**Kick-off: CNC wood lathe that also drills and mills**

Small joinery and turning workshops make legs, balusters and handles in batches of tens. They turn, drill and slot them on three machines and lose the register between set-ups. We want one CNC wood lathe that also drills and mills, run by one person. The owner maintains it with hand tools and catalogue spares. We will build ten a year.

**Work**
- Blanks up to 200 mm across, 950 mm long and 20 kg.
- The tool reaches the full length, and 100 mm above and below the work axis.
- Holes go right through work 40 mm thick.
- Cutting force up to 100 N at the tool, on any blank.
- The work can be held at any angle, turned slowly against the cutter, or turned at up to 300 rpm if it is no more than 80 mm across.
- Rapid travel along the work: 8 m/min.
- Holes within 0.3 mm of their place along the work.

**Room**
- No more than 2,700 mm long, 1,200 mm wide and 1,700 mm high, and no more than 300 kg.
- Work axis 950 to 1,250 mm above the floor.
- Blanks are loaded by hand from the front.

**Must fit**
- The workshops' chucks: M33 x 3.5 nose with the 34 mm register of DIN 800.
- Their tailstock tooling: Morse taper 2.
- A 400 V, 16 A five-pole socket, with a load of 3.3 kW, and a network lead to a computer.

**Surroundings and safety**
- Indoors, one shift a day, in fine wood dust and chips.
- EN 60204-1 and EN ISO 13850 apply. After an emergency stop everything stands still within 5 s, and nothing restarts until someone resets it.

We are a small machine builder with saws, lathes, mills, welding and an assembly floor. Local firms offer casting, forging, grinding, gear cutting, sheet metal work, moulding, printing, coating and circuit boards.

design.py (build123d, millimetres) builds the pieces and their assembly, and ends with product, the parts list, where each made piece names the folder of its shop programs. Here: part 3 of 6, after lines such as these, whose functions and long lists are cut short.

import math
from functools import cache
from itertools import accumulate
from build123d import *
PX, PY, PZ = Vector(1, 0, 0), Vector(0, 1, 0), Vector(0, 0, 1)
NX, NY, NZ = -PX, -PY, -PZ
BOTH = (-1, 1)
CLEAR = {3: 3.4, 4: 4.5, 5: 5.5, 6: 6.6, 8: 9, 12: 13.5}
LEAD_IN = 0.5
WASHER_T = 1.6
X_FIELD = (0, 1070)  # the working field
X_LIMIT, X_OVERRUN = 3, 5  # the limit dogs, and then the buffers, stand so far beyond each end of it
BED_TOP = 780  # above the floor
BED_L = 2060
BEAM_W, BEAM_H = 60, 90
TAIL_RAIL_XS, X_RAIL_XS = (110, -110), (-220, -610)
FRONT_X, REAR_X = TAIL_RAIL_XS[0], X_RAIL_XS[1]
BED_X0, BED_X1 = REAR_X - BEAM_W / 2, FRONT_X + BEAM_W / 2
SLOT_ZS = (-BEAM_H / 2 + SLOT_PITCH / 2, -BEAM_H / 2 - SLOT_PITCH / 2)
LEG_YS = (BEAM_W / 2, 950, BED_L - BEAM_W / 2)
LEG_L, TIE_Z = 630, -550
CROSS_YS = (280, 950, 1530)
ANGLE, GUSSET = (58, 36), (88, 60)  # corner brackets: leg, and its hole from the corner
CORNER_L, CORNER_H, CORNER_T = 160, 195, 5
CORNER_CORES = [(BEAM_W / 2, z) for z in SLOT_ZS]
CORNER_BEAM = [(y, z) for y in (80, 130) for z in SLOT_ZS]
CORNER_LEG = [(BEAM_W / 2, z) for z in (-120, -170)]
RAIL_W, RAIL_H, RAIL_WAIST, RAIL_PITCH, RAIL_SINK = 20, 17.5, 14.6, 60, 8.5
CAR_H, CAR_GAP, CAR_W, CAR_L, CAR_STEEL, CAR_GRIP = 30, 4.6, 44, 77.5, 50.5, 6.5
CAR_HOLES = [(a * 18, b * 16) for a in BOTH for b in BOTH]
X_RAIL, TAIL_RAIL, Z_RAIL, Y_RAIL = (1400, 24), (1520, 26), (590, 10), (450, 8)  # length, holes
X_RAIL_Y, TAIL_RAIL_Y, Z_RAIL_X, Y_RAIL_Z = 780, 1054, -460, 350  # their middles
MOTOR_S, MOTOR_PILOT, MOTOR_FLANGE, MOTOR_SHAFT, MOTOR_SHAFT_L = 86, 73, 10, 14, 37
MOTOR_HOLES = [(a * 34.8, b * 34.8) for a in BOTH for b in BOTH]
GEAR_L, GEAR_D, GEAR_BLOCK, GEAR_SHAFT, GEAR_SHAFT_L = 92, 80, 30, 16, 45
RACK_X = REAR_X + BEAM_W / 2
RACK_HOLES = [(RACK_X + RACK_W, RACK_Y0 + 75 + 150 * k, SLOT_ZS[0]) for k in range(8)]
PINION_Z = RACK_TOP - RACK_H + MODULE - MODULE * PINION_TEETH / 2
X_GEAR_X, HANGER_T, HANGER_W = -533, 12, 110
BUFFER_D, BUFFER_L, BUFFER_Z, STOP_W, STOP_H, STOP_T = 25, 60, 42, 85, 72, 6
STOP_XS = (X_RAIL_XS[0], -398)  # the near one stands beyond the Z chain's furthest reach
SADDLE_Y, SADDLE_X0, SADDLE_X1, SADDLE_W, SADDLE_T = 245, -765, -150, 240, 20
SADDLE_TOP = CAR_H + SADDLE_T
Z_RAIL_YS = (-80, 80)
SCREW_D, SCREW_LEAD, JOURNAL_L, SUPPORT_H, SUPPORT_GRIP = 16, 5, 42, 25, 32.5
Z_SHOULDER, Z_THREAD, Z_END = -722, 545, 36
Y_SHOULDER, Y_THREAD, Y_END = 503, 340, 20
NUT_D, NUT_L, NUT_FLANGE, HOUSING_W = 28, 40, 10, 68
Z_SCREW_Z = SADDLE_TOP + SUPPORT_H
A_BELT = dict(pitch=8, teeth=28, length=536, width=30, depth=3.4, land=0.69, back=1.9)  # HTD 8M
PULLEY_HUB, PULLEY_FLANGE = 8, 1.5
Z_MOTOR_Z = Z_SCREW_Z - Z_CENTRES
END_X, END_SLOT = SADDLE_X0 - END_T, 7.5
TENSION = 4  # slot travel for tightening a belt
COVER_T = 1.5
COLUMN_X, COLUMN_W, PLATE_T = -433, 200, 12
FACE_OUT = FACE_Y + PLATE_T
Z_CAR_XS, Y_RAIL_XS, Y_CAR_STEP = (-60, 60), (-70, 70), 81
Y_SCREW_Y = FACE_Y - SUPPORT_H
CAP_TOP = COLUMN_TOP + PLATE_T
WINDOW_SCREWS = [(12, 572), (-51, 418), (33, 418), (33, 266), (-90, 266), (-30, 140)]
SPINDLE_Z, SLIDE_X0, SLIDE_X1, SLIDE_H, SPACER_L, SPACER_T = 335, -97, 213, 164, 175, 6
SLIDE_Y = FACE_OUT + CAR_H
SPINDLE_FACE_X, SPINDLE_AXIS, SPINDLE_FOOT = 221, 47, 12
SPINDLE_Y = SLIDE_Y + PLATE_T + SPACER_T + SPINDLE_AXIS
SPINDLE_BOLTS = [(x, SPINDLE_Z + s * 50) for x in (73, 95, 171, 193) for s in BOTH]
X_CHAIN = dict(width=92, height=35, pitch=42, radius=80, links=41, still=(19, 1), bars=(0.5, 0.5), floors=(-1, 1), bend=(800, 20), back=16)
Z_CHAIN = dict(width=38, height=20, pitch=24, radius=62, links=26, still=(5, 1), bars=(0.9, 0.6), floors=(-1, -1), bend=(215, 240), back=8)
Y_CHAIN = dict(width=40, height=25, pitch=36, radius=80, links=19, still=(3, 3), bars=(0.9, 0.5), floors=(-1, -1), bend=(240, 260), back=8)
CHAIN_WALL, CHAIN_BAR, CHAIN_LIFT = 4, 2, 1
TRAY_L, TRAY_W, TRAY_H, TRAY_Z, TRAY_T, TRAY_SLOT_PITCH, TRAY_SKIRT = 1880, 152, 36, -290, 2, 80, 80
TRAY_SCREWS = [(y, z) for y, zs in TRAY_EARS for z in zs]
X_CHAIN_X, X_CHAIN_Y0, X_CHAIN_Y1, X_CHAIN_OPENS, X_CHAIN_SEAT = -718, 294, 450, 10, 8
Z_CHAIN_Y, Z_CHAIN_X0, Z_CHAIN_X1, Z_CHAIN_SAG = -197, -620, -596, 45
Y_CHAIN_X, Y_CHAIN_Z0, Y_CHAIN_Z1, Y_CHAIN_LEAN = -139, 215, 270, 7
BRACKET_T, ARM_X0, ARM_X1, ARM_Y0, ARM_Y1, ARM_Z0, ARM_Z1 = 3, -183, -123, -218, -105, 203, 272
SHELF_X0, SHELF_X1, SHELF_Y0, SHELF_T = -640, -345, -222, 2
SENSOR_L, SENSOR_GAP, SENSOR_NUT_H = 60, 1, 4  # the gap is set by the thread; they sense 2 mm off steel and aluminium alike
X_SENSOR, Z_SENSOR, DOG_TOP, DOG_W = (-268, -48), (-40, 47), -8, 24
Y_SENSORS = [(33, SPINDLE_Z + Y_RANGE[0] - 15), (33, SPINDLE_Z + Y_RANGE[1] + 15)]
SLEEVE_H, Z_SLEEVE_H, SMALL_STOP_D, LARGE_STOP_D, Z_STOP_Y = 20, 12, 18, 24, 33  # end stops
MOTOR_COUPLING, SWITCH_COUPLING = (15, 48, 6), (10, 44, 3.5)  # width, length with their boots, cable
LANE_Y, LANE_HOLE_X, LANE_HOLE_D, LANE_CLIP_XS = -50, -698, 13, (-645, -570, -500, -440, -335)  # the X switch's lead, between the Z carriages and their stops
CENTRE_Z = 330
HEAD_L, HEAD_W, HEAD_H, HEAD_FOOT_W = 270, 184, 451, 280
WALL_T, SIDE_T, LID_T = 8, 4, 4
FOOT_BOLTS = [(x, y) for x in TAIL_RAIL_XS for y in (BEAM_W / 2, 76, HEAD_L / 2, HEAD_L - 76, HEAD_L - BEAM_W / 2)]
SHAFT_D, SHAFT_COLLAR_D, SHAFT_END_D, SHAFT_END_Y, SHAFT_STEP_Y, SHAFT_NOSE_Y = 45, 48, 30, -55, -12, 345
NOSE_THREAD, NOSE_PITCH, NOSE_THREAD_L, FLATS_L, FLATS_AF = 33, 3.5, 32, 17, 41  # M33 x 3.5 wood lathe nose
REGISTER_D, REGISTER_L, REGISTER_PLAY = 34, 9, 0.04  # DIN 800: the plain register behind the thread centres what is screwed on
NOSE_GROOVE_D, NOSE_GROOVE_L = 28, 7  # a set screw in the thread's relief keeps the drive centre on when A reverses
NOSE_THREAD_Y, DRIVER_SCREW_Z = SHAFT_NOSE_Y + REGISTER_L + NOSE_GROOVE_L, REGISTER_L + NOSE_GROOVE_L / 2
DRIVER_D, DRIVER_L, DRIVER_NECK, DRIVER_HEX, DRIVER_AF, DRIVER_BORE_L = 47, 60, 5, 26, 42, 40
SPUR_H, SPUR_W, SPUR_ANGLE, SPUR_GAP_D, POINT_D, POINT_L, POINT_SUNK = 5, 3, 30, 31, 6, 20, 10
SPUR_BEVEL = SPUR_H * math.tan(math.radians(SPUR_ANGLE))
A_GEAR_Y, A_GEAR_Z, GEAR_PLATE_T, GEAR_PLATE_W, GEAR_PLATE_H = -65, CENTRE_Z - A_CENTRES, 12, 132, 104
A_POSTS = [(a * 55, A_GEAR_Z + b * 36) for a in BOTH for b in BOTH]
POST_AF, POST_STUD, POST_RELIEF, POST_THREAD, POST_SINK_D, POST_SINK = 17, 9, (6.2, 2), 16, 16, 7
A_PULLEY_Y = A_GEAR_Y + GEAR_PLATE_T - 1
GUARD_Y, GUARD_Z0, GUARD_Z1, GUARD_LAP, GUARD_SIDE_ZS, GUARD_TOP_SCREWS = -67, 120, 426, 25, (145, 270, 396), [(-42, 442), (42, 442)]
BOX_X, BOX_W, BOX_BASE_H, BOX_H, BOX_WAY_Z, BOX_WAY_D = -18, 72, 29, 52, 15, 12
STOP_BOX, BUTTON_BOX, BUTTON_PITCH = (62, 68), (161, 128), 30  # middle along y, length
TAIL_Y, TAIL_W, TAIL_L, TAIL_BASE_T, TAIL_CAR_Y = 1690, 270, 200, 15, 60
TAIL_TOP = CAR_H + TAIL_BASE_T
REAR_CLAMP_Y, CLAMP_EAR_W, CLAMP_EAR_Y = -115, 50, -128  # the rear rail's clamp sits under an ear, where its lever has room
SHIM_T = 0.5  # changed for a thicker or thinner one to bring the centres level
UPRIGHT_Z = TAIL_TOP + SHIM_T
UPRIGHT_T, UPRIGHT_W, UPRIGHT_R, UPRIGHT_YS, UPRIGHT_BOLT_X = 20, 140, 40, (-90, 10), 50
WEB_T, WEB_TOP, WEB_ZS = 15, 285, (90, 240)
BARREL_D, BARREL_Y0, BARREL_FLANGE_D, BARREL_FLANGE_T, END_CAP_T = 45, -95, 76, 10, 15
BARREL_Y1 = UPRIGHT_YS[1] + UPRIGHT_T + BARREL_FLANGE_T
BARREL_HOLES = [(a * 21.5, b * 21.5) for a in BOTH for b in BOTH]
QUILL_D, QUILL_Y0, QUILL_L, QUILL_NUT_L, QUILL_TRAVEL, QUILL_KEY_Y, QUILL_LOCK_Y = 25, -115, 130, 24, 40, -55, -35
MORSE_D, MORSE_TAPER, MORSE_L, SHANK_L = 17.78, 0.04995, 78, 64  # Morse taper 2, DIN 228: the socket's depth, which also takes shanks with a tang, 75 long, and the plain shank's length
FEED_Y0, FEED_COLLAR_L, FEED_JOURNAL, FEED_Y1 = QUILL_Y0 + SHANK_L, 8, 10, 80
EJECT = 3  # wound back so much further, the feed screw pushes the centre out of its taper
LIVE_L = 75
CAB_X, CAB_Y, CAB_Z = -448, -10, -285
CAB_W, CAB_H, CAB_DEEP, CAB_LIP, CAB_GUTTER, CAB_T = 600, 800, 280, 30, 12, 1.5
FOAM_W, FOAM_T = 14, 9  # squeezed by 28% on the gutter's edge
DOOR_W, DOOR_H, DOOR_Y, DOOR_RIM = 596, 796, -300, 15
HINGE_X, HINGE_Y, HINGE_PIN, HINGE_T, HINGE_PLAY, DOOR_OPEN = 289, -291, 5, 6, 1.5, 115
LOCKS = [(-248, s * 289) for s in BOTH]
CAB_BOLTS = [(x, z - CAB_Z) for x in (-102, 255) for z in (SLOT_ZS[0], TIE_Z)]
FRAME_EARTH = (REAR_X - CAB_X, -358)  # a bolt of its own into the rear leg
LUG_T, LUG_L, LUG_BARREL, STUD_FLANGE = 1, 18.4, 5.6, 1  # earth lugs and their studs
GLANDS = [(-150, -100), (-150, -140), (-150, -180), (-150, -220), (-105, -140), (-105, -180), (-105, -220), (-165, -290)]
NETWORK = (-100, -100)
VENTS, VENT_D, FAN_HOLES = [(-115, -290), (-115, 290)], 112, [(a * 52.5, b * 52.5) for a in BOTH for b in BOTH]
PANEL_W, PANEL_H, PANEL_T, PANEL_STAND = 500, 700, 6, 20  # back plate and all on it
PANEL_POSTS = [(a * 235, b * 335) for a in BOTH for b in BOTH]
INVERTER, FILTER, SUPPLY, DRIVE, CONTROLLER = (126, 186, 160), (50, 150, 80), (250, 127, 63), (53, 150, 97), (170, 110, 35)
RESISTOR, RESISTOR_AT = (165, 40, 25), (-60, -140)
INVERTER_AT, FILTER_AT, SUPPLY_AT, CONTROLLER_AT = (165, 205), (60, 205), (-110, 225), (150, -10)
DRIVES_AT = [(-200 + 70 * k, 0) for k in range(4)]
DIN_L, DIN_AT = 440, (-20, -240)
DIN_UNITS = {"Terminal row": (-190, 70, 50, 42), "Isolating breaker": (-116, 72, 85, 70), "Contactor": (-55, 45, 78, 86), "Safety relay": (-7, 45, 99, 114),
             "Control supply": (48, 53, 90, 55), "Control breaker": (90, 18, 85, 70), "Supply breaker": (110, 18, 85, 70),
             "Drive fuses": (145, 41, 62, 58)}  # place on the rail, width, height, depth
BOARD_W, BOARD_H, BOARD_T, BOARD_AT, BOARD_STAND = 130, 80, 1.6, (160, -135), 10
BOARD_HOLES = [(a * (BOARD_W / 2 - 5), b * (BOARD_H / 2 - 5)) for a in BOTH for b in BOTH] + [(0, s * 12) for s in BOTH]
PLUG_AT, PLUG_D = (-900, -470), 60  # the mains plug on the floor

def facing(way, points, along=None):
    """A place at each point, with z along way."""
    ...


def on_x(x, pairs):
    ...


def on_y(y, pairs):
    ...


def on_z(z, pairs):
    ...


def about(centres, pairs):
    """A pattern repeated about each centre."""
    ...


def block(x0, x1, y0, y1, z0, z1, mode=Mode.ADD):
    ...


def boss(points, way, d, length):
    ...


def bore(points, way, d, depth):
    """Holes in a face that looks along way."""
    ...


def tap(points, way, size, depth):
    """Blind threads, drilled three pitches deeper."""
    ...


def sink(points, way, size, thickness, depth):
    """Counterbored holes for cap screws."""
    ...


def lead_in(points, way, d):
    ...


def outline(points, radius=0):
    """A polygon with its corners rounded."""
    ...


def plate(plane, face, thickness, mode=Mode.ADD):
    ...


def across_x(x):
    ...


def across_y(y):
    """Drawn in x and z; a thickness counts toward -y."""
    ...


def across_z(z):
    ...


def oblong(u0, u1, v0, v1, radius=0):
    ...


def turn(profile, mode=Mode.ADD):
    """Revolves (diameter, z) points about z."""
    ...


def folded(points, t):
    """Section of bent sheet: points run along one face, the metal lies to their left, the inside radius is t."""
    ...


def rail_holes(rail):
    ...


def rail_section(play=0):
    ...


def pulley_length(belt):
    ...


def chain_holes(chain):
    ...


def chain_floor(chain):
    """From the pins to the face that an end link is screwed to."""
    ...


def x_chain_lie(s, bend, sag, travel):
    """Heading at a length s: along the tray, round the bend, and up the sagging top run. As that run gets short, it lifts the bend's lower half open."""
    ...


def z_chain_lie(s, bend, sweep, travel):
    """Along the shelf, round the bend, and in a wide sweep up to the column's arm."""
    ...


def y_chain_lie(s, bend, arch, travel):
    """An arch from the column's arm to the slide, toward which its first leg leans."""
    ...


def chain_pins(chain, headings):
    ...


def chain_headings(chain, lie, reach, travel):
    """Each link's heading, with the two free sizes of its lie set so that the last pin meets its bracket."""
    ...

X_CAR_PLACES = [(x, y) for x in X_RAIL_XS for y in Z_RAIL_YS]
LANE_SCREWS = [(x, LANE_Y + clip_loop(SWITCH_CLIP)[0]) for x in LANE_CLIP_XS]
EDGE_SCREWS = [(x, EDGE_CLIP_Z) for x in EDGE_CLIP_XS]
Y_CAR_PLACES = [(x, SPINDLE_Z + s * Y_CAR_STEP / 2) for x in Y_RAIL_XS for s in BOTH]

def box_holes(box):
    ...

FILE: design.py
DRIVER_OUT = [(NOSE_THREAD + 7, 0), (NOSE_THREAD + 7, DRIVER_NECK), (DRIVER_D, DRIVER_NECK), (DRIVER_D, DRIVER_L + SPUR_H)]
DRIVER_REGISTER = [(REGISTER_D + 2 * LEAD_IN, 0), (REGISTER_D, LEAD_IN), (REGISTER_D, REGISTER_L + LEAD_IN)]


def make_drive_centre():
    """Four chisel spurs on its rim; two drive each way, since A reverses."""
    with BuildPart() as driver:
        top = DRIVER_L + SPUR_H
        turn([*DRIVER_REGISTER[::-1], *DRIVER_OUT[:-1], (DRIVER_D, DRIVER_L), (0, DRIVER_L), (0, REGISTER_L + LEAD_IN)])
        for k in range(4):
            s = (-1) ** k
            chisel = outline([(-s * SPUR_W / 2, DRIVER_L), (s * SPUR_W / 2, DRIVER_L), (s * (SPUR_W / 2 - SPUR_BEVEL), top), (-s * SPUR_W / 2, top)])
            plate(Plane.YZ.rotated((0, 0, 90 * k)), chisel, DRIVER_D)
        Cylinder(DRIVER_D / 2, 3 * top, mode=Mode.INTERSECT)
        bore([(0, 0, top)], PZ, SPUR_GAP_D, SPUR_H)
        with BuildSketch(across_z(DRIVER_NECK)):  # spanner flats
            Circle(DRIVER_D)
            RegularPolygon(DRIVER_AF / 2, 6, major_radius=False, mode=Mode.SUBTRACT)
        extrude(amount=DRIVER_HEX - DRIVER_NECK, mode=Mode.SUBTRACT)
        bore([(0, 0, 0)], NZ, NOSE_THREAD, DRIVER_BORE_L)
        bore([(0, 0, DRIVER_L)], PZ, POINT_D, DRIVER_L - DRIVER_BORE_L)
        bore([(0, -DRIVER_AF / 2, DRIVER_SCREW_Z)], NY, 5, (DRIVER_AF - NOSE_GROOVE_D) / 2)
    return driver.part


def make_centre_point():
    with BuildPart() as point:
        turn([(0, -POINT_SUNK), (POINT_D - 1, -POINT_SUNK), (POINT_D + 0.03, LEAD_IN - POINT_SUNK), (POINT_D + 0.03, 0), (POINT_D + 2, 0), (POINT_D + 2, 1.5), (POINT_D - 1, 1.5), (0.3, POINT_L - POINT_SUNK), (0, POINT_L - POINT_SUNK)])
    return point.part


POST_SLOTS = [(x, A_GEAR_Z - z) for x, z in A_POSTS]


def make_gearbox_plate():
    """It slides on its four posts to tighten the belt; the screws' heads lie sunk under the guard."""
    with BuildPart() as holder:
        plate(Plane.XY, oblong(-GEAR_PLATE_W / 2, GEAR_PLATE_W / 2, -GEAR_PLATE_H / 2, GEAR_PLATE_H / 2, 8), GEAR_PLATE_T)
        bore([(0, 0, 0)], NZ, MOTOR_PILOT, GEAR_PLATE_T)
        lead_in([(0, 0, 0)], NZ, MOTOR_PILOT)
        bore(on_z(0, MOTOR_HOLES), NZ, 6, GEAR_PLATE_T)
        for width, depth in ((CLEAR[8], GEAR_PLATE_T), (POST_SINK_D, POST_SINK)):
            with BuildSketch():
                with Locations(*POST_SLOTS):
                    SlotCenterToCenter(TENSION, width, rotation=90)
            extrude(amount=depth, mode=Mode.SUBTRACT)
    return holder.part


POST_LENGTH = -A_GEAR_Y - GEAR_PLATE_T
POST_END = [(8 - 2 * LEAD_IN, -POST_STUD), (8, LEAD_IN - POST_STUD), (8, -POST_RELIEF[1])]


def make_gearbox_post():
    """Its stud screws into the drive wall."""
    with BuildPart() as post:
        with BuildSketch():
            RegularPolygon(POST_AF / 2, 6, major_radius=False)
        extrude(amount=POST_LENGTH)
        turn([(0, -POST_STUD), *POST_END, (POST_RELIEF[0], -POST_RELIEF[1]), (POST_RELIEF[0], 0), (0, 0)])
        tap([(0, 0, POST_LENGTH)], PZ, 8, POST_THREAD)
    return post.part


def make_box_base(box):
    with BuildPart() as base:
        half = box[1] / 2
        plate(Plane.XY, oblong(1 - BOX_W / 2, BOX_W / 2 - 1, 1 - half, half - 1, 7), BOX_BASE_H)
        plate(across_z(2.5), oblong(3.5 - BOX_W / 2, BOX_W / 2 - 3.5, 3.5 - half, half - 3.5, 5), BOX_H, Mode.SUBTRACT)
        boss(on_z(0, lid_holes(box)), PZ, 9, BOX_BASE_H)
        bore(on_z(BOX_BASE_H, lid_holes(box)), PZ, 4, 14)
        bore(on_z(0, box_holes(box)), NZ, CLEAR[4], 2.5)
        towards = 1 if box == STOP_BOX else -1  # the way for the wires from one box to the other
        bore([(0, towards * (half - 1), BOX_WAY_Z)], PY * towards, BOX_WAY_D, 3)
        if box == STOP_BOX:
            bore([(1 - BOX_W / 2, 0, 15.5)], NX, 20, 3)
    return base.part


def make_box_grommet():
    """It spans the gap between the two boxes."""
    with BuildPart() as grommet:
        turn([(7, -4), (BOX_WAY_D, -4), (BOX_WAY_D, -1.5), (17, -1.5), (17, 1.5), (BOX_WAY_D, 1.5), (BOX_WAY_D, 4), (7, 4)])
    return grommet.part


def lid_holes(box):
    return [(a * (BOX_W / 2 - 8.5), b * (box[1] / 2 - 8.5)) for a in BOTH for b in BOTH]


def make_box_lid(box, buttons):
    with BuildPart() as lid:
        half = box[1] / 2
        plate(across_z(BOX_BASE_H), oblong(-BOX_W / 2, BOX_W / 2, -half, half, 8), BOX_H - BOX_BASE_H)
        fillet(lid.edges().group_by(Axis.Z)[-1], 2.5)
        plate(across_z(BOX_BASE_H), oblong(3.5 - BOX_W / 2, BOX_W / 2 - 3.5, 3.5 - half, half - 3.5, 5), BOX_H - BOX_BASE_H - 2.5, Mode.SUBTRACT)
        boss(on_z(BOX_BASE_H, lid_holes(box)), PZ, 11, BOX_H - BOX_BASE_H - 1)
        bore(on_z(BOX_H, lid_holes(box)), PZ, 7.6, 4.5)
        bore(on_z(BOX_H, lid_holes(box)), PZ, CLEAR[4], BOX_H)
        bore([(0, y, BOX_H) for y in buttons], PZ, 22, 2.5)
        if box == STOP_BOX:
            boss([(0, 0, BOX_H)], PZ, 58, 0.6)  # legend plate
            bore([(0, 0, BOX_H + 0.6)], PZ, 22, 0.6)
    return lid.part


def make_button_body(rise):
    """Bezel and contact block; z from the lid's top."""
    with BuildPart() as body:
        turn([(0, -36), (22, -36), (22, rise), (29, rise), (29, 10), (27, 11.5), (24, 11.5), (24, 7), (0, 7)])
    return body.part


def make_button_cap():
    with BuildPart() as cap:
        turn([(0, 7), (23.8, 7), (23.8, 11.3), (18, 11.8), (0, 12)])
    return cap.part


def make_stop_mushroom():
    with BuildPart() as head:
        turn([(0, 7), (23.8, 7), (23.8, 13), (31, 13), (31, 22), (40, 25), (40, 31), (36, 34), (22, 36), (0, 36.5)])
    return head.part


# ======================================================================== Tailstock
TAIL_CAR_PLACES = [(x, s * TAIL_CAR_Y) for x in TAIL_RAIL_XS for s in BOTH]
CLAMP_PLACES = list(zip(TAIL_RAIL_XS, (0, REAR_CLAMP_Y)))
TAIL_CAR_HOLES = about(TAIL_CAR_PLACES, [(b, a) for a, b in CAR_HOLES]) + about(CLAMP_PLACES, [(s * 16, 0) for s in BOTH])
UPRIGHT_BOLTS = [(s * UPRIGHT_BOLT_X, y + UPRIGHT_T / 2) for s in BOTH for y in UPRIGHT_YS]


def make_tailstock_base():
    with BuildPart() as base:
        w, l, ear = TAIL_W / 2, TAIL_L / 2, CLAMP_EAR_W - TAIL_W / 2
        plate(across_z(CAR_H), outline([(-w, CLAMP_EAR_Y), (ear, CLAMP_EAR_Y), (ear, -l), (w, -l), (w, l), (-w, l)], 7), TAIL_BASE_T)
        sink(on_z(TAIL_TOP, TAIL_CAR_HOLES), PZ, 5, TAIL_BASE_T, TAIL_BASE_T - CAR_GRIP)
        bore(on_z(TAIL_TOP, UPRIGHT_BOLTS), PZ, CLEAR[8], TAIL_BASE_T)
    return base.part


def make_tailstock_shim():
    with BuildPart() as shim:
        plate(Plane.XY, oblong(-UPRIGHT_W / 2, UPRIGHT_W / 2, 0, UPRIGHT_T, 1), SHIM_T)
        bore([(s * UPRIGHT_BOLT_X, UPRIGHT_T / 2, 0) for s in BOTH], NZ, CLEAR[8], SHIM_T)
    return shim.part


def make_tailstock_upright():
    with BuildPart() as upright:
        with BuildSketch(across_y(UPRIGHT_T)):
            add(outline([(-UPRIGHT_W / 2, UPRIGHT_Z), (UPRIGHT_W / 2, UPRIGHT_Z), (UPRIGHT_R, CENTRE_Z), (-UPRIGHT_R, CENTRE_Z)]))
            add(Face(Wire([Edge.make_three_point_arc((UPRIGHT_R, CENTRE_Z), (0, CENTRE_Z + UPRIGHT_R), (-UPRIGHT_R, CENTRE_Z)), Edge.make_line((-UPRIGHT_R, CENTRE_Z), (UPRIGHT_R, CENTRE_Z))])))
        extrude(amount=UPRIGHT_T)
        bore([(0, UPRIGHT_T, CENTRE_Z)], PY, BARREL_D, UPRIGHT_T)
        lead_in([(0, UPRIGHT_T, CENTRE_Z)], PY, BARREL_D)
        bore(on_y(UPRIGHT_T, about([(0, CENTRE_Z)], BARREL_HOLES)), PY, 6, UPRIGHT_T)
        bore([(0, UPRIGHT_T, z) for z in WEB_ZS], PY, CLEAR[8], UPRIGHT_T)
        tap([(s * UPRIGHT_BOLT_X, UPRIGHT_T / 2, UPRIGHT_Z) for s in BOTH], NZ, 8, 18)
    return upright.part


def make_tailstock_web():
    with BuildPart() as web:
        y0, y1 = UPRIGHT_YS[0] + UPRIGHT_T, UPRIGHT_YS[1]
        block(-WEB_T / 2, WEB_T / 2, y0, y1, UPRIGHT_Z, WEB_TOP)
        tap([(0, y0, z) for z in WEB_ZS], NY, 8, 18)
        tap([(0, y1, z) for z in WEB_ZS], PY, 8, 18)
    return web.part


BARREL_OUT = [(BARREL_D - 0.02 - 2 * LEAD_IN, BARREL_Y0), (BARREL_D - 0.02, BARREL_Y0 + LEAD_IN), (BARREL_D - 0.02, BARREL_Y1 - BARREL_FLANGE_T),
              (BARREL_FLANGE_D, BARREL_Y1 - BARREL_FLANGE_T), (BARREL_FLANGE_D, BARREL_Y1)]


def make_tailstock_barrel():
    with BuildPart() as barrel:
        turn([(QUILL_D, BARREL_Y0), *BARREL_OUT, (QUILL_D, BARREL_Y1)])
        bore(on_z(BARREL_Y1, BARREL_HOLES), PZ, CLEAR[6], BARREL_FLANGE_T)
        bore([(BARREL_D / 2, 0, QUILL_KEY_Y)], PX, 6, 13)
        bore([(0, BARREL_D / 2, QUILL_LOCK_Y)], PY, 8, 13)
    return barrel.part


QUILL_Y1, QUILL_BORE = QUILL_Y0 + QUILL_L, 13.2
QUILL_OUT = [(QUILL_D - 0.04 - 2 * LEAD_IN, QUILL_Y0), (QUILL_D - 0.04, QUILL_Y0 + LEAD_IN), (QUILL_D - 0.04, QUILL_Y1 - LEAD_IN), (QUILL_D - 0.04 - 2 * LEAD_IN, QUILL_Y1)]
QUILL_TAPER = [(MORSE_D, QUILL_Y0), (MORSE_D - MORSE_TAPER * MORSE_L, QUILL_Y0 + MORSE_L), (QUILL_BORE, QUILL_Y0 + MORSE_L)]
QUILL_KEY_W, QUILL_KEY_DEEP = 4.1, 2.5


def make_quill():
    with BuildPart() as quill:
        turn([*QUILL_OUT[::-1], *QUILL_TAPER, (QUILL_BORE, QUILL_Y1 - QUILL_NUT_L), (12, QUILL_Y1 - QUILL_NUT_L), (12, QUILL_Y1)])
        with BuildSketch(across_x(QUILL_D / 2 - QUILL_KEY_DEEP)):  # its ends stop the quill
            with Locations((0, QUILL_KEY_Y + (QUILL_TRAVEL - EJECT) / 2)):
                SlotCenterToCenter(QUILL_TRAVEL + EJECT, QUILL_KEY_W, rotation=90)
        extrude(amount=QUILL_KEY_DEEP, mode=Mode.SUBTRACT)
    return quill.part


FEED_THREAD = [(10, FEED_Y0), (12, FEED_Y0 + 1), (12, BARREL_Y1 - FEED_COLLAR_L), (22, BARREL_Y1 - FEED_COLLAR_L)]
FEED_END = [(22, BARREL_Y1), (FEED_JOURNAL - 0.04, BARREL_Y1), (FEED_JOURNAL - 0.04, FEED_Y1 - LEAD_IN), (FEED_JOURNAL - 1.04, FEED_Y1)]
WHEEL_Y = BARREL_Y1 + END_CAP_T + 0.2
WHEEL_SCREW_Y, FEED_FLAT = WHEEL_Y + 8, 4


def make_feed_screw():
    """Left-handed, so that the handwheel feeds the quill out clockwise."""
    with BuildPart() as screw:
        turn([(0, FEED_Y0), *FEED_THREAD, *FEED_END, (0, FEED_Y1)])
        block(FEED_FLAT, FEED_JOURNAL, -FEED_JOURNAL, FEED_JOURNAL, WHEEL_SCREW_Y - 4, WHEEL_SCREW_Y + 4, Mode.SUBTRACT)
    return screw.part


END_CAP_OUT = [(BARREL_FLANGE_D, 0), (BARREL_FLANGE_D, END_CAP_T - 1), (BARREL_FLANGE_D - 2, END_CAP_T)]


def make_barrel_cap():
    with BuildPart() as cap:
        turn([(FEED_JOURNAL, 0), *END_CAP_OUT, (FEED_JOURNAL, END_CAP_T)])
        bore(on_z(END_CAP_T, BARREL_HOLES), PZ, CLEAR[6], END_CAP_T)
    return cap.part


def make_handwheel():
    with BuildPart() as wheel:
        turn([(FEED_JOURNAL, 0), (26, 0), (26, 17), (84, 20), (88, 16), (97, 16), (100, 20), (100, 29), (97, 32), (88, 32), (84, 26), (26, 25), (FEED_JOURNAL, 25)])
        with Locations(Location((0, 38, 22))):
            Cylinder(4, 16, align=(Align.CENTER, Align.CENTER, Align.MIN))
            with Locations((0, 0, 16)):
                Cone(6, 9, 42, align=(Align.CENTER, Align.CENTER, Align.MIN))
        bore([(13, 0, WHEEL_SCREW_Y - WHEEL_Y)], PX, 5, 10)
    return wheel.part


def live_core(play):
    return [(0, -10 + play / 2), (28 + play, -10 + play / 2), (28 + play, -38 - play / 2), (22 + play, -38 - play / 2), (22 + play, -45), (0, -45)]


def make_live_centre():
    """The gauge line of its Morse 2 shank on z = 0."""
    with BuildPart() as body:
        turn([(0, SHANK_L), (MORSE_D - MORSE_TAPER * SHANK_L, SHANK_L), (MORSE_D, 0), (MORSE_D, -5), (36, -5), (42, -9), (42, -45), (0, -45)])
        turn(live_core(0.06), Mode.SUBTRACT)
    return body.part


def make_live_point():
    with BuildPart() as point:
        turn([*live_core(0)[:-2], (22, -56), (0.4, -LIVE_L), (0, -LIVE_L)])
    return point.part


def make_rail_clamp():
    with BuildPart() as clamp:
        block(-12, 12, -30, 30, CAR_GAP, CAR_H)
        plate(across_x(-12), rail_section(0.05), 24, Mode.SUBTRACT)
        bore([(0, s * 16, CAR_H) for s in BOTH], PZ, 5, 6.5)
        bore([(0, -30, 12)], NY, 8, 24)
    return clamp.part


# ======================================================================== Cabinet
GUTTER_Y = -CAB_DEEP - CAB_GUTTER


def make_cabinet_shell():
    with BuildPart() as shell:
        w, lip = CAB_W / 2, CAB_W / 2 - CAB_LIP
        half = [(lip, GUTTER_Y), (lip, -CAB_DEEP), (w, -CAB_DEEP), (w, 0)]
        plate(across_z(-CAB_H / 2), folded(half + [(-x, y) for x, y in half[::-1]], CAB_T), CAB_H)
        for s in BOTH:  # the roof's and the floor's lips go here
            block(-lip - CAB_T, lip + CAB_T, GUTTER_Y, -CAB_DEEP / 2, s * (CAB_H / 2 - CAB_LIP - CAB_T), s * CAB_H / 2, Mode.SUBTRACT)
        bore(on_y(0, CAB_BOLTS), PY, CLEAR[8], CAB_T)
        bore(on_y(0, PANEL_POSTS + [FRAME_EARTH]), PY, CLEAR[6], CAB_T)
        bore(on_x(-w, GLANDS + [NETWORK]), NX, 20.3, CAB_T)
        bore(on_x(w, VENTS), PX, VENT_D, CAB_T)
        bore(on_x(w, about(VENTS, FAN_HOLES)), PX, CLEAR[4], CAB_T)
    return shell.part


def make_cabinet_end():
    """Roof or floor; its outside on z = 0."""
    with BuildPart() as end:
        w, lip = CAB_W / 2 - CAB_T, CAB_W / 2 - CAB_LIP + CAB_T
        plate(Plane.XY, oblong(-w, w, 2 * CAB_T - CAB_DEEP, -CAB_T, CAB_T), -CAB_T)
        plate(across_x(-lip), folded([(-CAB_DEEP / 2, 0), (-CAB_DEEP, 0), (-CAB_DEEP, -CAB_LIP), (GUTTER_Y, -CAB_LIP)], CAB_T), 2 * lip)
    return end.part


def make_door():
    with BuildPart() as door:
        w, h, rim, bend = DOOR_W / 2, DOOR_H / 2, DOOR_Y + DOOR_RIM, 2 * CAB_T
        plate(across_z(bend - h), folded([(-w, rim), (-w, DOOR_Y), (w, DOOR_Y), (w, rim)], CAB_T), DOOR_H - 2 * bend)
        plate(across_x(bend - w), folded([(rim, h), (DOOR_Y, h), (DOOR_Y, -h), (rim, -h)], CAB_T), DOOR_W - 2 * bend)
        bore(on_y(DOOR_Y, LOCKS), NY, 22.3, CAB_T)
        for s in BOTH:
            bore([(HINGE_X, HINGE_Y, s * h)], PZ * s, HINGE_PIN + 0.4, CAB_T)
    return door.part


def make_hinge_lug():
    """Its pin at the origin; the door's rim meets its arm when wide open."""
    with BuildPart() as lug:
        wall = -CAB_DEEP - HINGE_Y
        with BuildSketch():
            add(outline([(0, -4), (0, 4), (-12, 4), (-12, wall), (-34, wall), (-34, wall - 6), (-22, -4)]))
            Circle(5.5)
        extrude(amount=HINGE_T)
        bore([(0, 0, 0)], NZ, HINGE_PIN, HINGE_T)
    return lug.part


def make_hinge_pin():
    with BuildPart() as pin:
        turn([(0, -12), (HINGE_PIN - 1, -12), (HINGE_PIN, -11), (HINGE_PIN, 0), (8.5, 0), (7, 1.2), (0, 1.8)])
    return pin.part


def make_door_seal():
    with BuildPart() as seal:
        w, h = CAB_W / 2 - CAB_LIP + 1, CAB_H / 2 - CAB_LIP + 1
        for grow, radius, mode in ((FOAM_W / 2, 8, Mode.ADD), (-FOAM_W / 2, 2, Mode.SUBTRACT)):
            plate(across_y(DOOR_Y + CAB_T), oblong(-w - grow, w + grow, -h - grow, h + grow, radius), -FOAM_T, mode)
    return seal.part


LOCK_REACH = -CAB_DEEP - DOOR_Y + CAB_T  # from the door's face to the back of the lip
CAM_L, CAM_W, CAM_T, CAM_RAMP = 32, 19, 4, 3.5


def lock_core(play):
    return [(0, 2.5 + play), (16 + play, 2.5 + play), (16 + play, -6 - play), (10 + play, -6 - play), (10 + play, -LOCK_REACH), (0, -LOCK_REACH)]


def make_lock_housing():
    with BuildPart() as housing:
        turn([(0, -18), (22, -18), (22, 0.8), (28, 0.8), (28, 0), (30, 0), (29, 3), (24, 4.5), (19, 4.5), (19, 2.5), (0, 2.5)])
        turn(lock_core(0.05), Mode.SUBTRACT)
    return housing.part


def make_lock_insert():
    with BuildPart() as insert:
        turn(lock_core(0))
        block(-6, 6, -1.5, 1.5, 2.5, 4.5)  # double bit
        block(-3.5, 3.5, -3.5, 3.5, 0.2 - LOCK_REACH - CAM_T, -LOCK_REACH)
        bore([(0, 0, 0.2 - LOCK_REACH - CAM_T)], NZ, 4, 10)
    return insert.part


def make_lock_cam():
    with BuildPart() as cam:
        plate(across_z(-LOCK_REACH), oblong(-CAM_L, CAM_W / 2, -CAM_W / 2, CAM_W / 2, 3), -CAM_T)
        for s in BOTH:  # ramps that draw the door onto its seal
            plate(across_x(-CAM_L), outline([(s * 2, -LOCK_REACH), (s * CAM_W / 2, -LOCK_REACH), (s * CAM_W / 2, -LOCK_REACH - CAM_RAMP)]), CAM_L - CAM_W / 2, Mode.SUBTRACT)
        block(-3.5, 3.5, -3.5, 3.5, -LOCK_REACH - CAM_T, -LOCK_REACH, Mode.SUBTRACT)
    return cam.part


def make_network_socket():
    with BuildPart() as socket:
        turn([(0, -20), (20, -20), (20, 0), (25, 0), (25, 5), (0, 5)])
        block(-6, 6, -7.5, 7.5, 5, 28)  # the plug's boot
    return socket.part


def make_vent_filter():
    with BuildPart() as vent:
        plate(Plane.XY, oblong(-63, 63, -63, 63, 6), 9)
        bore([(0, 0, 0)], NZ, VENT_D, 6)
        for y in range(-42, 43, 12):
            block(-34, 34, y - 4, y + 4, 6, 9, Mode.SUBTRACT)
        bore(on_z(9, FAN_HOLES), PZ, CLEAR[4], 9)
    return vent.part


def make_fan():
    with BuildPart() as fan:
        plate(Plane.XY, oblong(-60, 60, -60, 60, 6), 25)
        bore([(0, 0, 25)], PZ, 114, 25)
        boss([(0, 0, 0)], PZ, 42, 25)
        block(-58, 58, -2, 2, 0, 3)
        for k in range(7):
            with Locations(Rot(0, 0, k * 360 / 7) * Location((37, 0, 14), (35, 0, 0))):
                Box(36, 24, 1.2)
        bore(on_z(25, FAN_HOLES), PZ, CLEAR[4], 25)
    return fan.part


def make_mains_plug():
    """Its cable comes in at the origin."""
    with BuildPart() as plug:
        turn([(0, 0), (26, 0), (34, 24), (46, 30), (52, 84), (PLUG_D, 86), (PLUG_D, 94), (56, 94), (56, 130), (51, 130), (51, 94), (0, 94)])
        with PolarLocations(13, 5):
            with Locations((0, 0, 109)):
                Cylinder(2.5, 30)
    return plug.part


def unit_terminals(size):
    w, h, d = size
    return [(x, 11 - h / 2, d + 8) for x in range(int(10 - w / 2), int(w / 2 - 8), 8)]


def din_terminals(name):
    _, w, h, d = DIN_UNITS[name]
    return [(x, s * h * 3 / 8, d * 0.7) for s in BOTH for x in range(int(6 - w / 2), int(w / 2 - 3), 9)]


def ears(size):
    return [(0, s * (size[1] / 2 + 7)) for s in BOTH]


def make_unit(size, vents):
    """A cased unit on two ears, with a terminal strip along the lower edge of its front."""
    w, h, d = size
    with BuildPart() as unit:
        plate(Plane.XY, oblong(-w / 2, w / 2, -h / 2, h / 2, 2), d)
        plate(Plane.XY, oblong(-15, 15, -h / 2 - 13, h / 2 + 13, 3), 2)
        bore(on_z(2, ears(size)), PZ, CLEAR[4], 2)
        block(4 - w / 2, w / 2 - 4, 4 - h / 2, 18 - h / 2, d, d + 8)
        bore(unit_terminals(size), PZ, 4, 2)
        for k in range(vents):
            block(8 - w / 2, w / 2 - 8, h / 2 - 14 - 9 * k, h / 2 - 10 - 9 * k, d - 2, d, Mode.SUBTRACT)
    return unit.part


def din_section(grow=0):
    half = [(13.5 + grow, -grow), (13.5 + grow, 6.5 - grow), (17.5 + grow, 6.5 - grow), (17.5 + grow, 7.5 + grow)]
    half += [] if grow else [(12.5, 7.5), (12.5, 1)]
    return outline(half + [(-y, z) for y, z in half[::-1]])


DIN_HOLES = [(s * (DIN_L / 2 - 8), 0) for s in BOTH]


def make_din_rail():
    with BuildPart() as rail:
        plate(across_x(-DIN_L / 2), din_section(), DIN_L)
        bore(on_z(1, DIN_HOLES), PZ, CLEAR[4], 1)
    return rail.part

def make_din_unit(name):
    _, w, h, d = DIN_UNITS[name]
    with BuildPart() as unit:
        block(-w / 2, w / 2, -h / 2, h / 2, 3.5, d * 0.7)
        block(-w / 2, w / 2, -h / 4, h / 4, 3.5, d)
        plate(across_x(-w / 2), din_section(0.02), w, Mode.SUBTRACT)
        bore(din_terminals(name), PZ, 4.5, 3)
    return unit.part


PANEL_UNITS = [(INVERTER_AT, INVERTER), (FILTER_AT, FILTER), (SUPPLY_AT, SUPPLY), (CONTROLLER_AT, CONTROLLER), (RESISTOR_AT, RESISTOR), *((p, DRIVE) for p in DRIVES_AT)]
UNIT_HOLES = [p for place, size in PANEL_UNITS for p in about([place], ears(size))]
EARTH_AT = (-215, -305)


def make_back_plate():
    with BuildPart() as panel:
        plate(Plane.XY, oblong(-PANEL_W / 2, PANEL_W / 2, -PANEL_H / 2, PANEL_H / 2, 6), -PANEL_T)
        bore(on_z(0, PANEL_POSTS), PZ, CLEAR[6], PANEL_T)
        bore(on_z(0, UNIT_HOLES + about([DIN_AT], DIN_HOLES)), PZ, 4, PANEL_T)
        bore(on_z(0, [EARTH_AT]), PZ, 6, PANEL_T)
        bore(on_z(0, about([BOARD_AT], BOARD_HOLES)), PZ, 3, PANEL_T)
    return panel.part


def make_interface_board():
    with BuildPart() as board:
        plate(Plane.XY, oblong(-BOARD_W / 2, BOARD_W / 2, -BOARD_H / 2, BOARD_H / 2), BOARD_T)
        bore(on_z(0, BOARD_HOLES), NZ, 3.2, BOARD_T)
    return board.part


# ======================================================================== Places
WORLD = Location()
HERE = [WORLD]
BED = Pos(0, 0, BED_TOP)
SADDLE = BED * Pos(0, SADDLE_Y)
COLUMN = SADDLE * Pos(COLUMN_X, 0)
TAILSTOCK = BED * Pos(0, TAIL_Y)
CABINET = BED * Pos(CAB_X, CAB_Y, CAB_Z)
PANEL = CABINET * Plane((0, -CAB_T - PANEL_STAND - PANEL_T, 0), PX, NY).location
X_DRIVE = SADDLE * Plane((X_GEAR_X, 0, PINION_Z), PZ, NX).location
Z_DRIVE = SADDLE * Plane((SADDLE_X0, 0, Z_MOTOR_Z), NZ, NX).location
Y_DRIVE = COLUMN * Plane((0, Y_SCREW_Y, CAP_TOP), PY, NZ).location
A_DRIVE = BED * Plane((0, A_GEAR_Y, A_GEAR_Z), PZ, PY).location
Z_SCREW = SADDLE * Plane((Z_SHOULDER, 0, Z_SCREW_Z), PY, PX).location
Y_SCREW = COLUMN * Plane((0, Y_SCREW_Y, Y_SHOULDER), PX, NZ).location
Z_NUT = Z_SCREW * Pos(0, 0, COLUMN_X - NUT_L / 2 - Z_SHOULDER)
Y_NUT = Y_SCREW * Pos(0, 0, Y_SHOULDER - SPINDLE_Z - NUT_L / 2)
X_MOTOR, A_MOTOR = X_DRIVE * Pos(0, 0, -GEAR_L), A_DRIVE * Pos(0, 0, -GEAR_L)
A_AXIS = BED * Plane((0, 0, CENTRE_Z), PZ, PY).location
QUILL_AXIS = TAILSTOCK * Plane((0, 0, CENTRE_Z), PZ, PY).location
SPINDLE = COLUMN * Plane((SPINDLE_FACE_X, SPINDLE_Y, SPINDLE_Z), PY, PX).location
SPINDLE_SEATS = facing(PY, on_y(SPINDLE_Y - SPINDLE_AXIS + SPINDLE_FOOT, SPINDLE_BOLTS))
STOP_STATION, BUTTON_STATION = (BED * Pos(BOX_X, box[0], HEAD_H + LID_T) for box in (STOP_BOX, BUTTON_BOX))
Z_PULLEY_X = END_X - 0.5
Z_PULLEYS = [SADDLE * Plane((Z_PULLEY_X, 0, Z_SCREW_Z), PY, NX).location, SADDLE * Plane((Z_PULLEY_X, 0, Z_MOTOR_Z), NZ, NX).location]
A_PULLEYS = [A_AXIS * Pos(0, 0, SHAFT_END_Y), A_DRIVE * Pos(0, 0, A_PULLEY_Y - A_GEAR_Y)]
COUPLING_Z = Y_SHOULDER + JOURNAL_L
COUPLING_HUBS = [COLUMN * Plane((0, Y_SCREW_Y, COUPLING_Z), PX, PZ).location, COLUMN * Plane((0, Y_SCREW_Y, COUPLING_Z + 50), PY, NZ).location]
LOCK_PLACES = facing(NY, on_y(DOOR_Y, LOCKS), PX)
HINGE_Z = DOOR_H / 2 - CAB_T
EARTH_STUDS = [Plane(*place).location for place in (((CAB_T - CAB_W / 2, -80, -340), NY, PX), ((CAB_W / 2 - CAB_T, -215, -150), NZ, NX), ((225, DOOR_Y + CAB_T, -150), NZ, PY))]
EARTH_STUDS = [CABINET * p for p in EARTH_STUDS] + [BED * Plane((BED_X0, 130, TRAY_Z + 20), NY, PX).location]  # the last on the cable tray
STUD_BODIES = ["bed", "bed", "door", "bed"]


def z_at(*heights):
    return [Pos(0, 0, z) for z in heights]


def shifted(places, z):
    return [p * Pos(0, 0, z) for p in places]


def key_screw(top, z):
    """A set screw 5 long, on a key whose back lies at x = top."""
    return facing(PX, [(top + 5, 0, z)])


def belt_middle(belt):
    return (PULLEY_HUB + pulley_length(belt)) / 2


OUTER_BEAMS = ((FRONT_X, PX), (REAR_X, NX))
LEG_PLACES = [Plane((x, y, -BEAM_H - LEG_L), out, PZ).location for y in LEG_YS for x, out in OUTER_BEAMS]
TIE_TOP = TIE_Z + BEAM_W / 2
LEG_ANGLES = [Plane((x, y + way.Y * BEAM_W / 2, TIE_TOP), way, PZ).location for x, _ in OUTER_BEAMS for y, way in zip((LEG_YS[0], LEG_YS[1], LEG_YS[1], LEG_YS[2]), (PY, NY, PY, NY))]
LEG_ANGLES += [Plane((X_RAIL_XS[0] + BEAM_W / 2, LEG_YS[1], TIE_TOP), PX, PZ).location]
BEAM_ANGLES = [Plane((x, LEG_YS[1] + way.Y * BEAM_W / 2, -BEAM_H), way, NZ).location for x in (FRONT_X, *X_RAIL_XS) for way in (NY, PY)]
CROSS_ANGLES = [Plane((x + way.X * BEAM_W / 2, y + side.Y * BEAM_W / 2, SLOT_ZS[0]), way, side).location
                for (xs, y, side) in [(TAIL_RAIL_XS, CROSS_YS[0], NY), (TAIL_RAIL_XS, CROSS_YS[1], PY), (TAIL_RAIL_XS, CROSS_YS[2], PY)] for x, way in zip(xs, (NX, PX))]
GUSSET_PLACES = [Plane((x + way.X * BEAM_W / 2, y + side.Y * BEAM_W / 2, SLOT_ZS[0]), way, side).location
                 for y, side in ((CROSS_YS[2], PY), (LEG_YS[2], NY)) for x, way in zip(X_RAIL_XS, (NX, PX))]
ANGLE_PLACES = LEG_ANGLES + BEAM_ANGLES + CROSS_ANGLES
# Seats: a place on a profile's face over a slot, x along the slot, z out of the face
BRACKET_SEATS = [place * seat for places, (_, hole) in ((ANGLE_PLACES, ANGLE), (GUSSET_PLACES, GUSSET)) for place in places
                 for seat in (Pos(hole, 0, 0), Plane((0, 0, hole), PZ, PX).location)]
CORNERS = [(x + out.X * BEAM_W / 2, y0, sign, out) for x, out in OUTER_BEAMS for y0, sign in ((0, 1), (BED_L, -1))]
CORNER_PLACES = [Plane((x + (out.X * CORNER_T if sign * out.X < 0 else 0), y0, 0), PY * sign, PX * sign).location for x, y0, sign, out in CORNERS]
CORNER_SEATS = [Plane((x, y0 + sign * y, z), along, out).location for x, y0, sign, out in CORNERS for holes, along in ((CORNER_BEAM, PY), (CORNER_LEG, PZ)) for y, z in holes]
CORNER_CORE_SEATS = [Plane((x, y0 + sign * y, z), PY, out).location for x, y0, sign, out in CORNERS for y, z in CORNER_CORES]
TRAY_SEATS = [Plane(p, PY if p.Z > -BEAM_H else PZ, NX).location for p in on_x(BED_X0, TRAY_SCREWS)]
BUFFER_PLACES = [Pos(STOP_XS[0], LEG_YS[0], 0), Location((STOP_XS[1], CROSS_YS[2], 0), (0, 0, 180))]
BUFFER_SEATS = [p * Pos(s * 26, 0, 0) for p in BUFFER_PLACES for s in BOTH]
BUFFER_FACES = [p * Plane((0, BEAM_W / 2, BUFFER_Z), PX, PY).location for p in BUFFER_PLACES]
DOG_POINTS = [(X_RAIL_XS[0] - BEAM_W / 2, SADDLE_Y + X_SENSOR[1] + travel + s * (X_LIMIT + DOG_W / 2), SLOT_ZS[0]) for s, travel in zip(BOTH, X_FIELD)]
DOG_SEATS = facing(NX, DOG_POINTS, PY)
FOOT_SEATS = [Plane((x, y, 0), PX if y < BEAM_W else PY, PZ).location for x, y in FOOT_BOLTS]
TAIL_STOP_Y = TAIL_RAIL_Y + TAIL_RAIL[0] / 2
TAIL_STOP_SEATS = facing(PZ, [(x, TAIL_STOP_Y + LARGE_STOP_D / 2, 0) for x in TAIL_RAIL_XS], PY)
CABINET_SEATS = facing(NY, [(CAB_X + x, 0, CAB_Z + z) for x, z in CAB_BOLTS], PX)
EARTH_SEAT = Plane((CAB_X + FRAME_EARTH[0], 0, CAB_Z + FRAME_EARTH[1]), PZ, NY).location
BOND_SEATS = [Plane((REAR_X, BEAM_W, -180), PZ, PY).location, Plane((REAR_X, 150, -BEAM_H), NY, NZ).location]  # on the rear leg and under the rear beam
BOND_LUGS = shifted(BOND_SEATS, WASHER_T) + [BOND_SEATS[0] * Location((0, 0, WASHER_T + LUG_T), (0, 0, 180))]
EARTH_LUGS = shifted(EARTH_STUDS, STUD_FLANGE) + [PANEL * Pos(*EARTH_AT), CABINET * Plane((FRAME_EARTH[0], -CAB_T, FRAME_EARTH[1]), PX, NY).location] + [BED * p for p in BOND_LUGS]
RACK_SEATS = facing(PX, [(RACK_X, y, z) for _, y, z in RACK_HOLES], PY)
SLOT_SEATS = BRACKET_SEATS + CORNER_SEATS + TRAY_SEATS + BUFFER_SEATS + DOG_SEATS + FOOT_SEATS + TAIL_STOP_SEATS + CABINET_SEATS

X_RAILS = facing(PZ, [(x, X_RAIL_Y, 0) for x in X_RAIL_XS], PY)
TAIL_RAILS = facing(PZ, [(x, TAIL_RAIL_Y, 0) for x in TAIL_RAIL_XS], PY)
Z_RAILS = [Pos(Z_RAIL_X, y, SADDLE_TOP) for y in Z_RAIL_YS]
Y_RAILS = facing(PY, [(x, FACE_OUT, Y_RAIL_Z) for x in Y_RAIL_XS], PZ)
X_CARRIAGES = facing(PZ, on_z(0, X_CAR_PLACES), PY)
Z_CARRIAGES = [Pos(x, y, SADDLE_TOP) for x in Z_CAR_XS for y in Z_RAIL_YS]
Y_CARRIAGES = [Plane(p, PZ if p.Z > SPINDLE_Z else NZ, PY).location for p in on_y(FACE_OUT, Y_CAR_PLACES)]  # their grease nipples outward
TAIL_CARRIAGES = facing(PZ, on_z(0, TAIL_CAR_PLACES), PY)
CLAMP_LEVERS = facing(PX, [(x + RAIL_W / 2, y, 12) for x, y in CLAMP_PLACES], PZ)
A_SENSOR_Y = A_PULLEY_Y + pulley_length(A_BELT) + 4 + SENSOR_GAP


def along_rails(rails, size, z):
    return [rail * Pos(x, 0, z) for rail in rails for x in rail_holes(size)]


def over_carriages(carriages):
    return [car * Pos(x, y, CAR_H + CAR_GRIP) for car in carriages for x, y in CAR_HOLES]


def bed_rail_holes(z):
    return along_rails(X_RAILS, X_RAIL, z) + along_rails(TAIL_RAILS, TAIL_RAIL, z)


# Each chain: its sizes, its lie, the frame of its first pin, where its last pin lies in that frame, and the bodies at its ends
X_LOW, Z_LOW, Y_LOW = TRAY_Z + TRAY_T + chain_floor(X_CHAIN), SADDLE_TOP + chain_floor(Z_CHAIN), ARM_Y1 + chain_floor(Y_CHAIN)
CHAINS = {
    "x": (X_CHAIN, x_chain_lie, BED * Plane((X_CHAIN_X, X_CHAIN_Y0, X_LOW), PY, PX).location, (X_CHAIN_Y1 - X_CHAIN_Y0, X_CHAIN_SEAT + chain_floor(X_CHAIN) - X_LOW), ("bed", "saddle")),
    "z": (Z_CHAIN, z_chain_lie, SADDLE * Plane((Z_CHAIN_X0, Z_CHAIN_Y, Z_LOW), PX, NY).location, (Z_CHAIN_X1 - Z_CHAIN_X0, ARM_Z1 - BRACKET_T - chain_floor(Z_CHAIN) - Z_LOW), ("saddle", "column")),
    "y": (Y_CHAIN, y_chain_lie, COLUMN * Plane((Y_CHAIN_X, Y_LOW, Y_CHAIN_Z0), PZ, NX).location, (Y_CHAIN_Z1 - Y_CHAIN_Z0, SLIDE_Y + PLATE_T - chain_floor(Y_CHAIN) - Y_LOW), ("column", "slide")),
}


@cache
def link_places(axis):
    chain, lie, frame, reach, _ = CHAINS[axis]
    headings = chain_headings(chain, lie, reach, 0)
    return [frame * Location(pin, (0, 0, heading)) for pin, heading in zip(chain_pins(chain, headings), headings)]


def link_bodies(axis):
    chain, *_, (fixed, moving) = CHAINS[axis]
    first, last = chain["still"]
    return [fixed] * first + [f"{axis} link {k + 1}" for k in range(chain["links"] - first - last)] + [moving] * last


def link_bends(axis, travel):
    """The angle at the pin before each link that moves, by that link's body."""
    chain, lie, _, reach, ends = CHAINS[axis]
    headings = chain_headings(chain, lie, reach, travel)
    return {body: b - a for body, a, b in zip(link_bodies(axis)[1:], headings, headings[1:]) if body not in ends}


def moving_links(axis):
    return {body: place for body, place in zip(link_bodies(axis), link_places(axis)) if body not in CHAINS[axis][-1]}


def chain_screws(axis, end):
    chain = CHAINS[axis][0]
    side = chain["floors"][end]
    return [link_places(axis)[-end] * p for p in facing(NY * side, [(chain["pitch"] / 2, side * (chain["height"] / 2 - CHAIN_BAR), z) for z in chain_holes(chain)])]


# Each bolt of a chain's end: its body, its place, and the thickness of the sheet that it goes through
CHAIN_BOLTS = [(CHAINS[axis][-1][end], place, t) for axis, first in zip(CHAINS, (TRAY_T, SHELF_T, BRACKET_T)) for end, t in enumerate((first, BRACKET_T)) for place in chain_screws(axis, end)]


def guard_screws(s, lift):
    return facing(PX * s, [(s * (HEAD_W / 2 + COVER_T + lift), WALL_T / 2, z) for z in GUARD_SIDE_ZS], PY)


# ======================================================================== Cable ways
MOTOR_LEAD, SPINDLE_LEAD, SENSOR_LEAD, BUTTON_LEAD, MAINS_LEAD, EARTH_LEAD = 6, 8, 3.5, 7, 11, 3.5
GREY_LEAD, BLACK_LEAD, GREEN_LEAD = "#7d8084 plastic", "black rubber", "#7fae2a plastic"
# The bundle from the cabinet to the tray: its three ties and two corners, each with the way it runs there
BUNDLE = [Plane(p, Vector(way).cross(Vector(1, -1, 0)), way).location for p, way in (
    ((-858, -112, -348), (1, 4, 9)), ((-847, -91, -313), (4, 5, 8)), ((-802, -37, -273), (7, 7, 2)), ((-700, 68, -269), (4, 9, 0)), ((-700, 190, -269), (0, 1, 0)))]
BUNDLE_D, BUNDLE_TIES = 28, 3
RIM_STRANDS = [Rot(0, 0, 36 * k) * Pos((BUNDLE_D - MOTOR_LEAD) / 2, 0) for k in range(10)]
STRANDS = RIM_STRANDS[:8] + [Rot(0, 0, 72 * k) * Pos(SENSOR_LEAD, 0) for k in range(5)] + RIM_STRANDS[8:]  # the thin switch leads lie in its middle
# Ties round a motor's two leads, each with the way they run there
PAIR_D = 2 * MOTOR_LEAD + 0.6
Y_TIES = [COLUMN * Plane(p, PY.cross(Vector(way)), way).location for p, way in (((-43, -104, 376), (4, 3, 10)), ((-27, -66, 526), (0, 1, 4)))]
A_TIES = [BED * Plane(p, PZ.cross(Vector(way)), way).location for p, way in (((-95, -135, 73), (3, -10, 5)), ((-62, -186, 126), (4, -6, 8)))]
# P-clips
EDGE_CLIPS = [SADDLE * p for p in facing(PY, on_y(SADDLE_W / 2, EDGE_SCREWS), PZ)]
LANE_CLIPS = [SADDLE * p for p in facing(PZ, on_z(SADDLE_TOP, LANE_SCREWS), NY)]
SIDE_CLIPS = [COLUMN * p for p in facing(NX, on_x(-COLUMN_W / 2, WINDOW_SCREWS[3:1:-1]), PY)]
CLIP_BODIES = ["saddle"] * len(LANE_CLIPS) + ["column"] * len(SIDE_CLIPS)
# In-line couplings, z toward the motor or switch: for the motor and encoder leads of X, Z, Y and A, and for the switches X, Z, Y low, Y high and A
COUPLING_STEP, SWITCH_RISE = MOTOR_COUPLING[0] / 2 + 1.5, SWITCH_COUPLING[0] / 2 + 0.3
MOTOR_PLUGS = [(body, frame * facing(way, [Vector(p) + Vector(step) * s])[0]) for body, frame, p, step, way in (
    ("saddle", SADDLE, (-455, 58, PINION_Z), (0, 0, -COUPLING_STEP), PX), ("saddle", SADDLE, (X_CHAIN_X - 26.5, 103, Z_MOTOR_Z), (-3.5, 0, -COUPLING_STEP), NY),
    ("column", COLUMN, (-112, -132, 229), (0, COUPLING_STEP, 0), PZ), ("bed", BED, (-118, 45, -150), (COUPLING_STEP, 0, 0), NY)) for s in BOTH]
SWITCH_PLUGS = [(body, frame * facing(way, [p])[0]) for body, frame, p, way in (
    ("saddle", SADDLE, (-387, LANE_Y, SADDLE_TOP + SWITCH_RISE), PX), ("column", COLUMN, (-88, -20, 168), PX), ("column", COLUMN, (-111, -20, Y_SENSORS[0][1]), PY),
    ("column", COLUMN, (-COLUMN_W / 2 - SWITCH_RISE, 42, 342), PZ), ("bed", BED, (0, 105, -60), PZ))]


def via(body, frame, *points):
    return [(body, (frame * Pos(p)).position) for p in points]


def lead(d, finish, *parts):
    """A cable along corners (body, point), which it rounds."""
    way, through = [stop for part in parts for stop in part], []
    firm = [k in (0, len(way) - 1) or len(stop) == 3 for k, stop in enumerate(way)]
    for k, (body, point, *given) in enumerate(way):
        back, on = point - way[max(k - 1, 0)][1], way[min(k + 1, len(way) - 1)][1] - point
        if firm[k]:
            marks = [(point, given[0] if given else back + on)]
        else:
            cut = min(12 * d, back.length * (1 if firm[k - 1] else 0.5), on.length * (1 if firm[k + 1] else 0.5))
            marks = [(point - back.normalized() * cut, back), (point + on.normalized() * cut, on)]
        through += [(body, p, v.normalized()) for p, v in marks if not through or (p - through[-1][1]).length > 1]
    return {"d": d, "finish": finish, "through": [[body, [round(c, 2) for c in p], [round(c, 4) for c in v]] for body, p, v in through]}
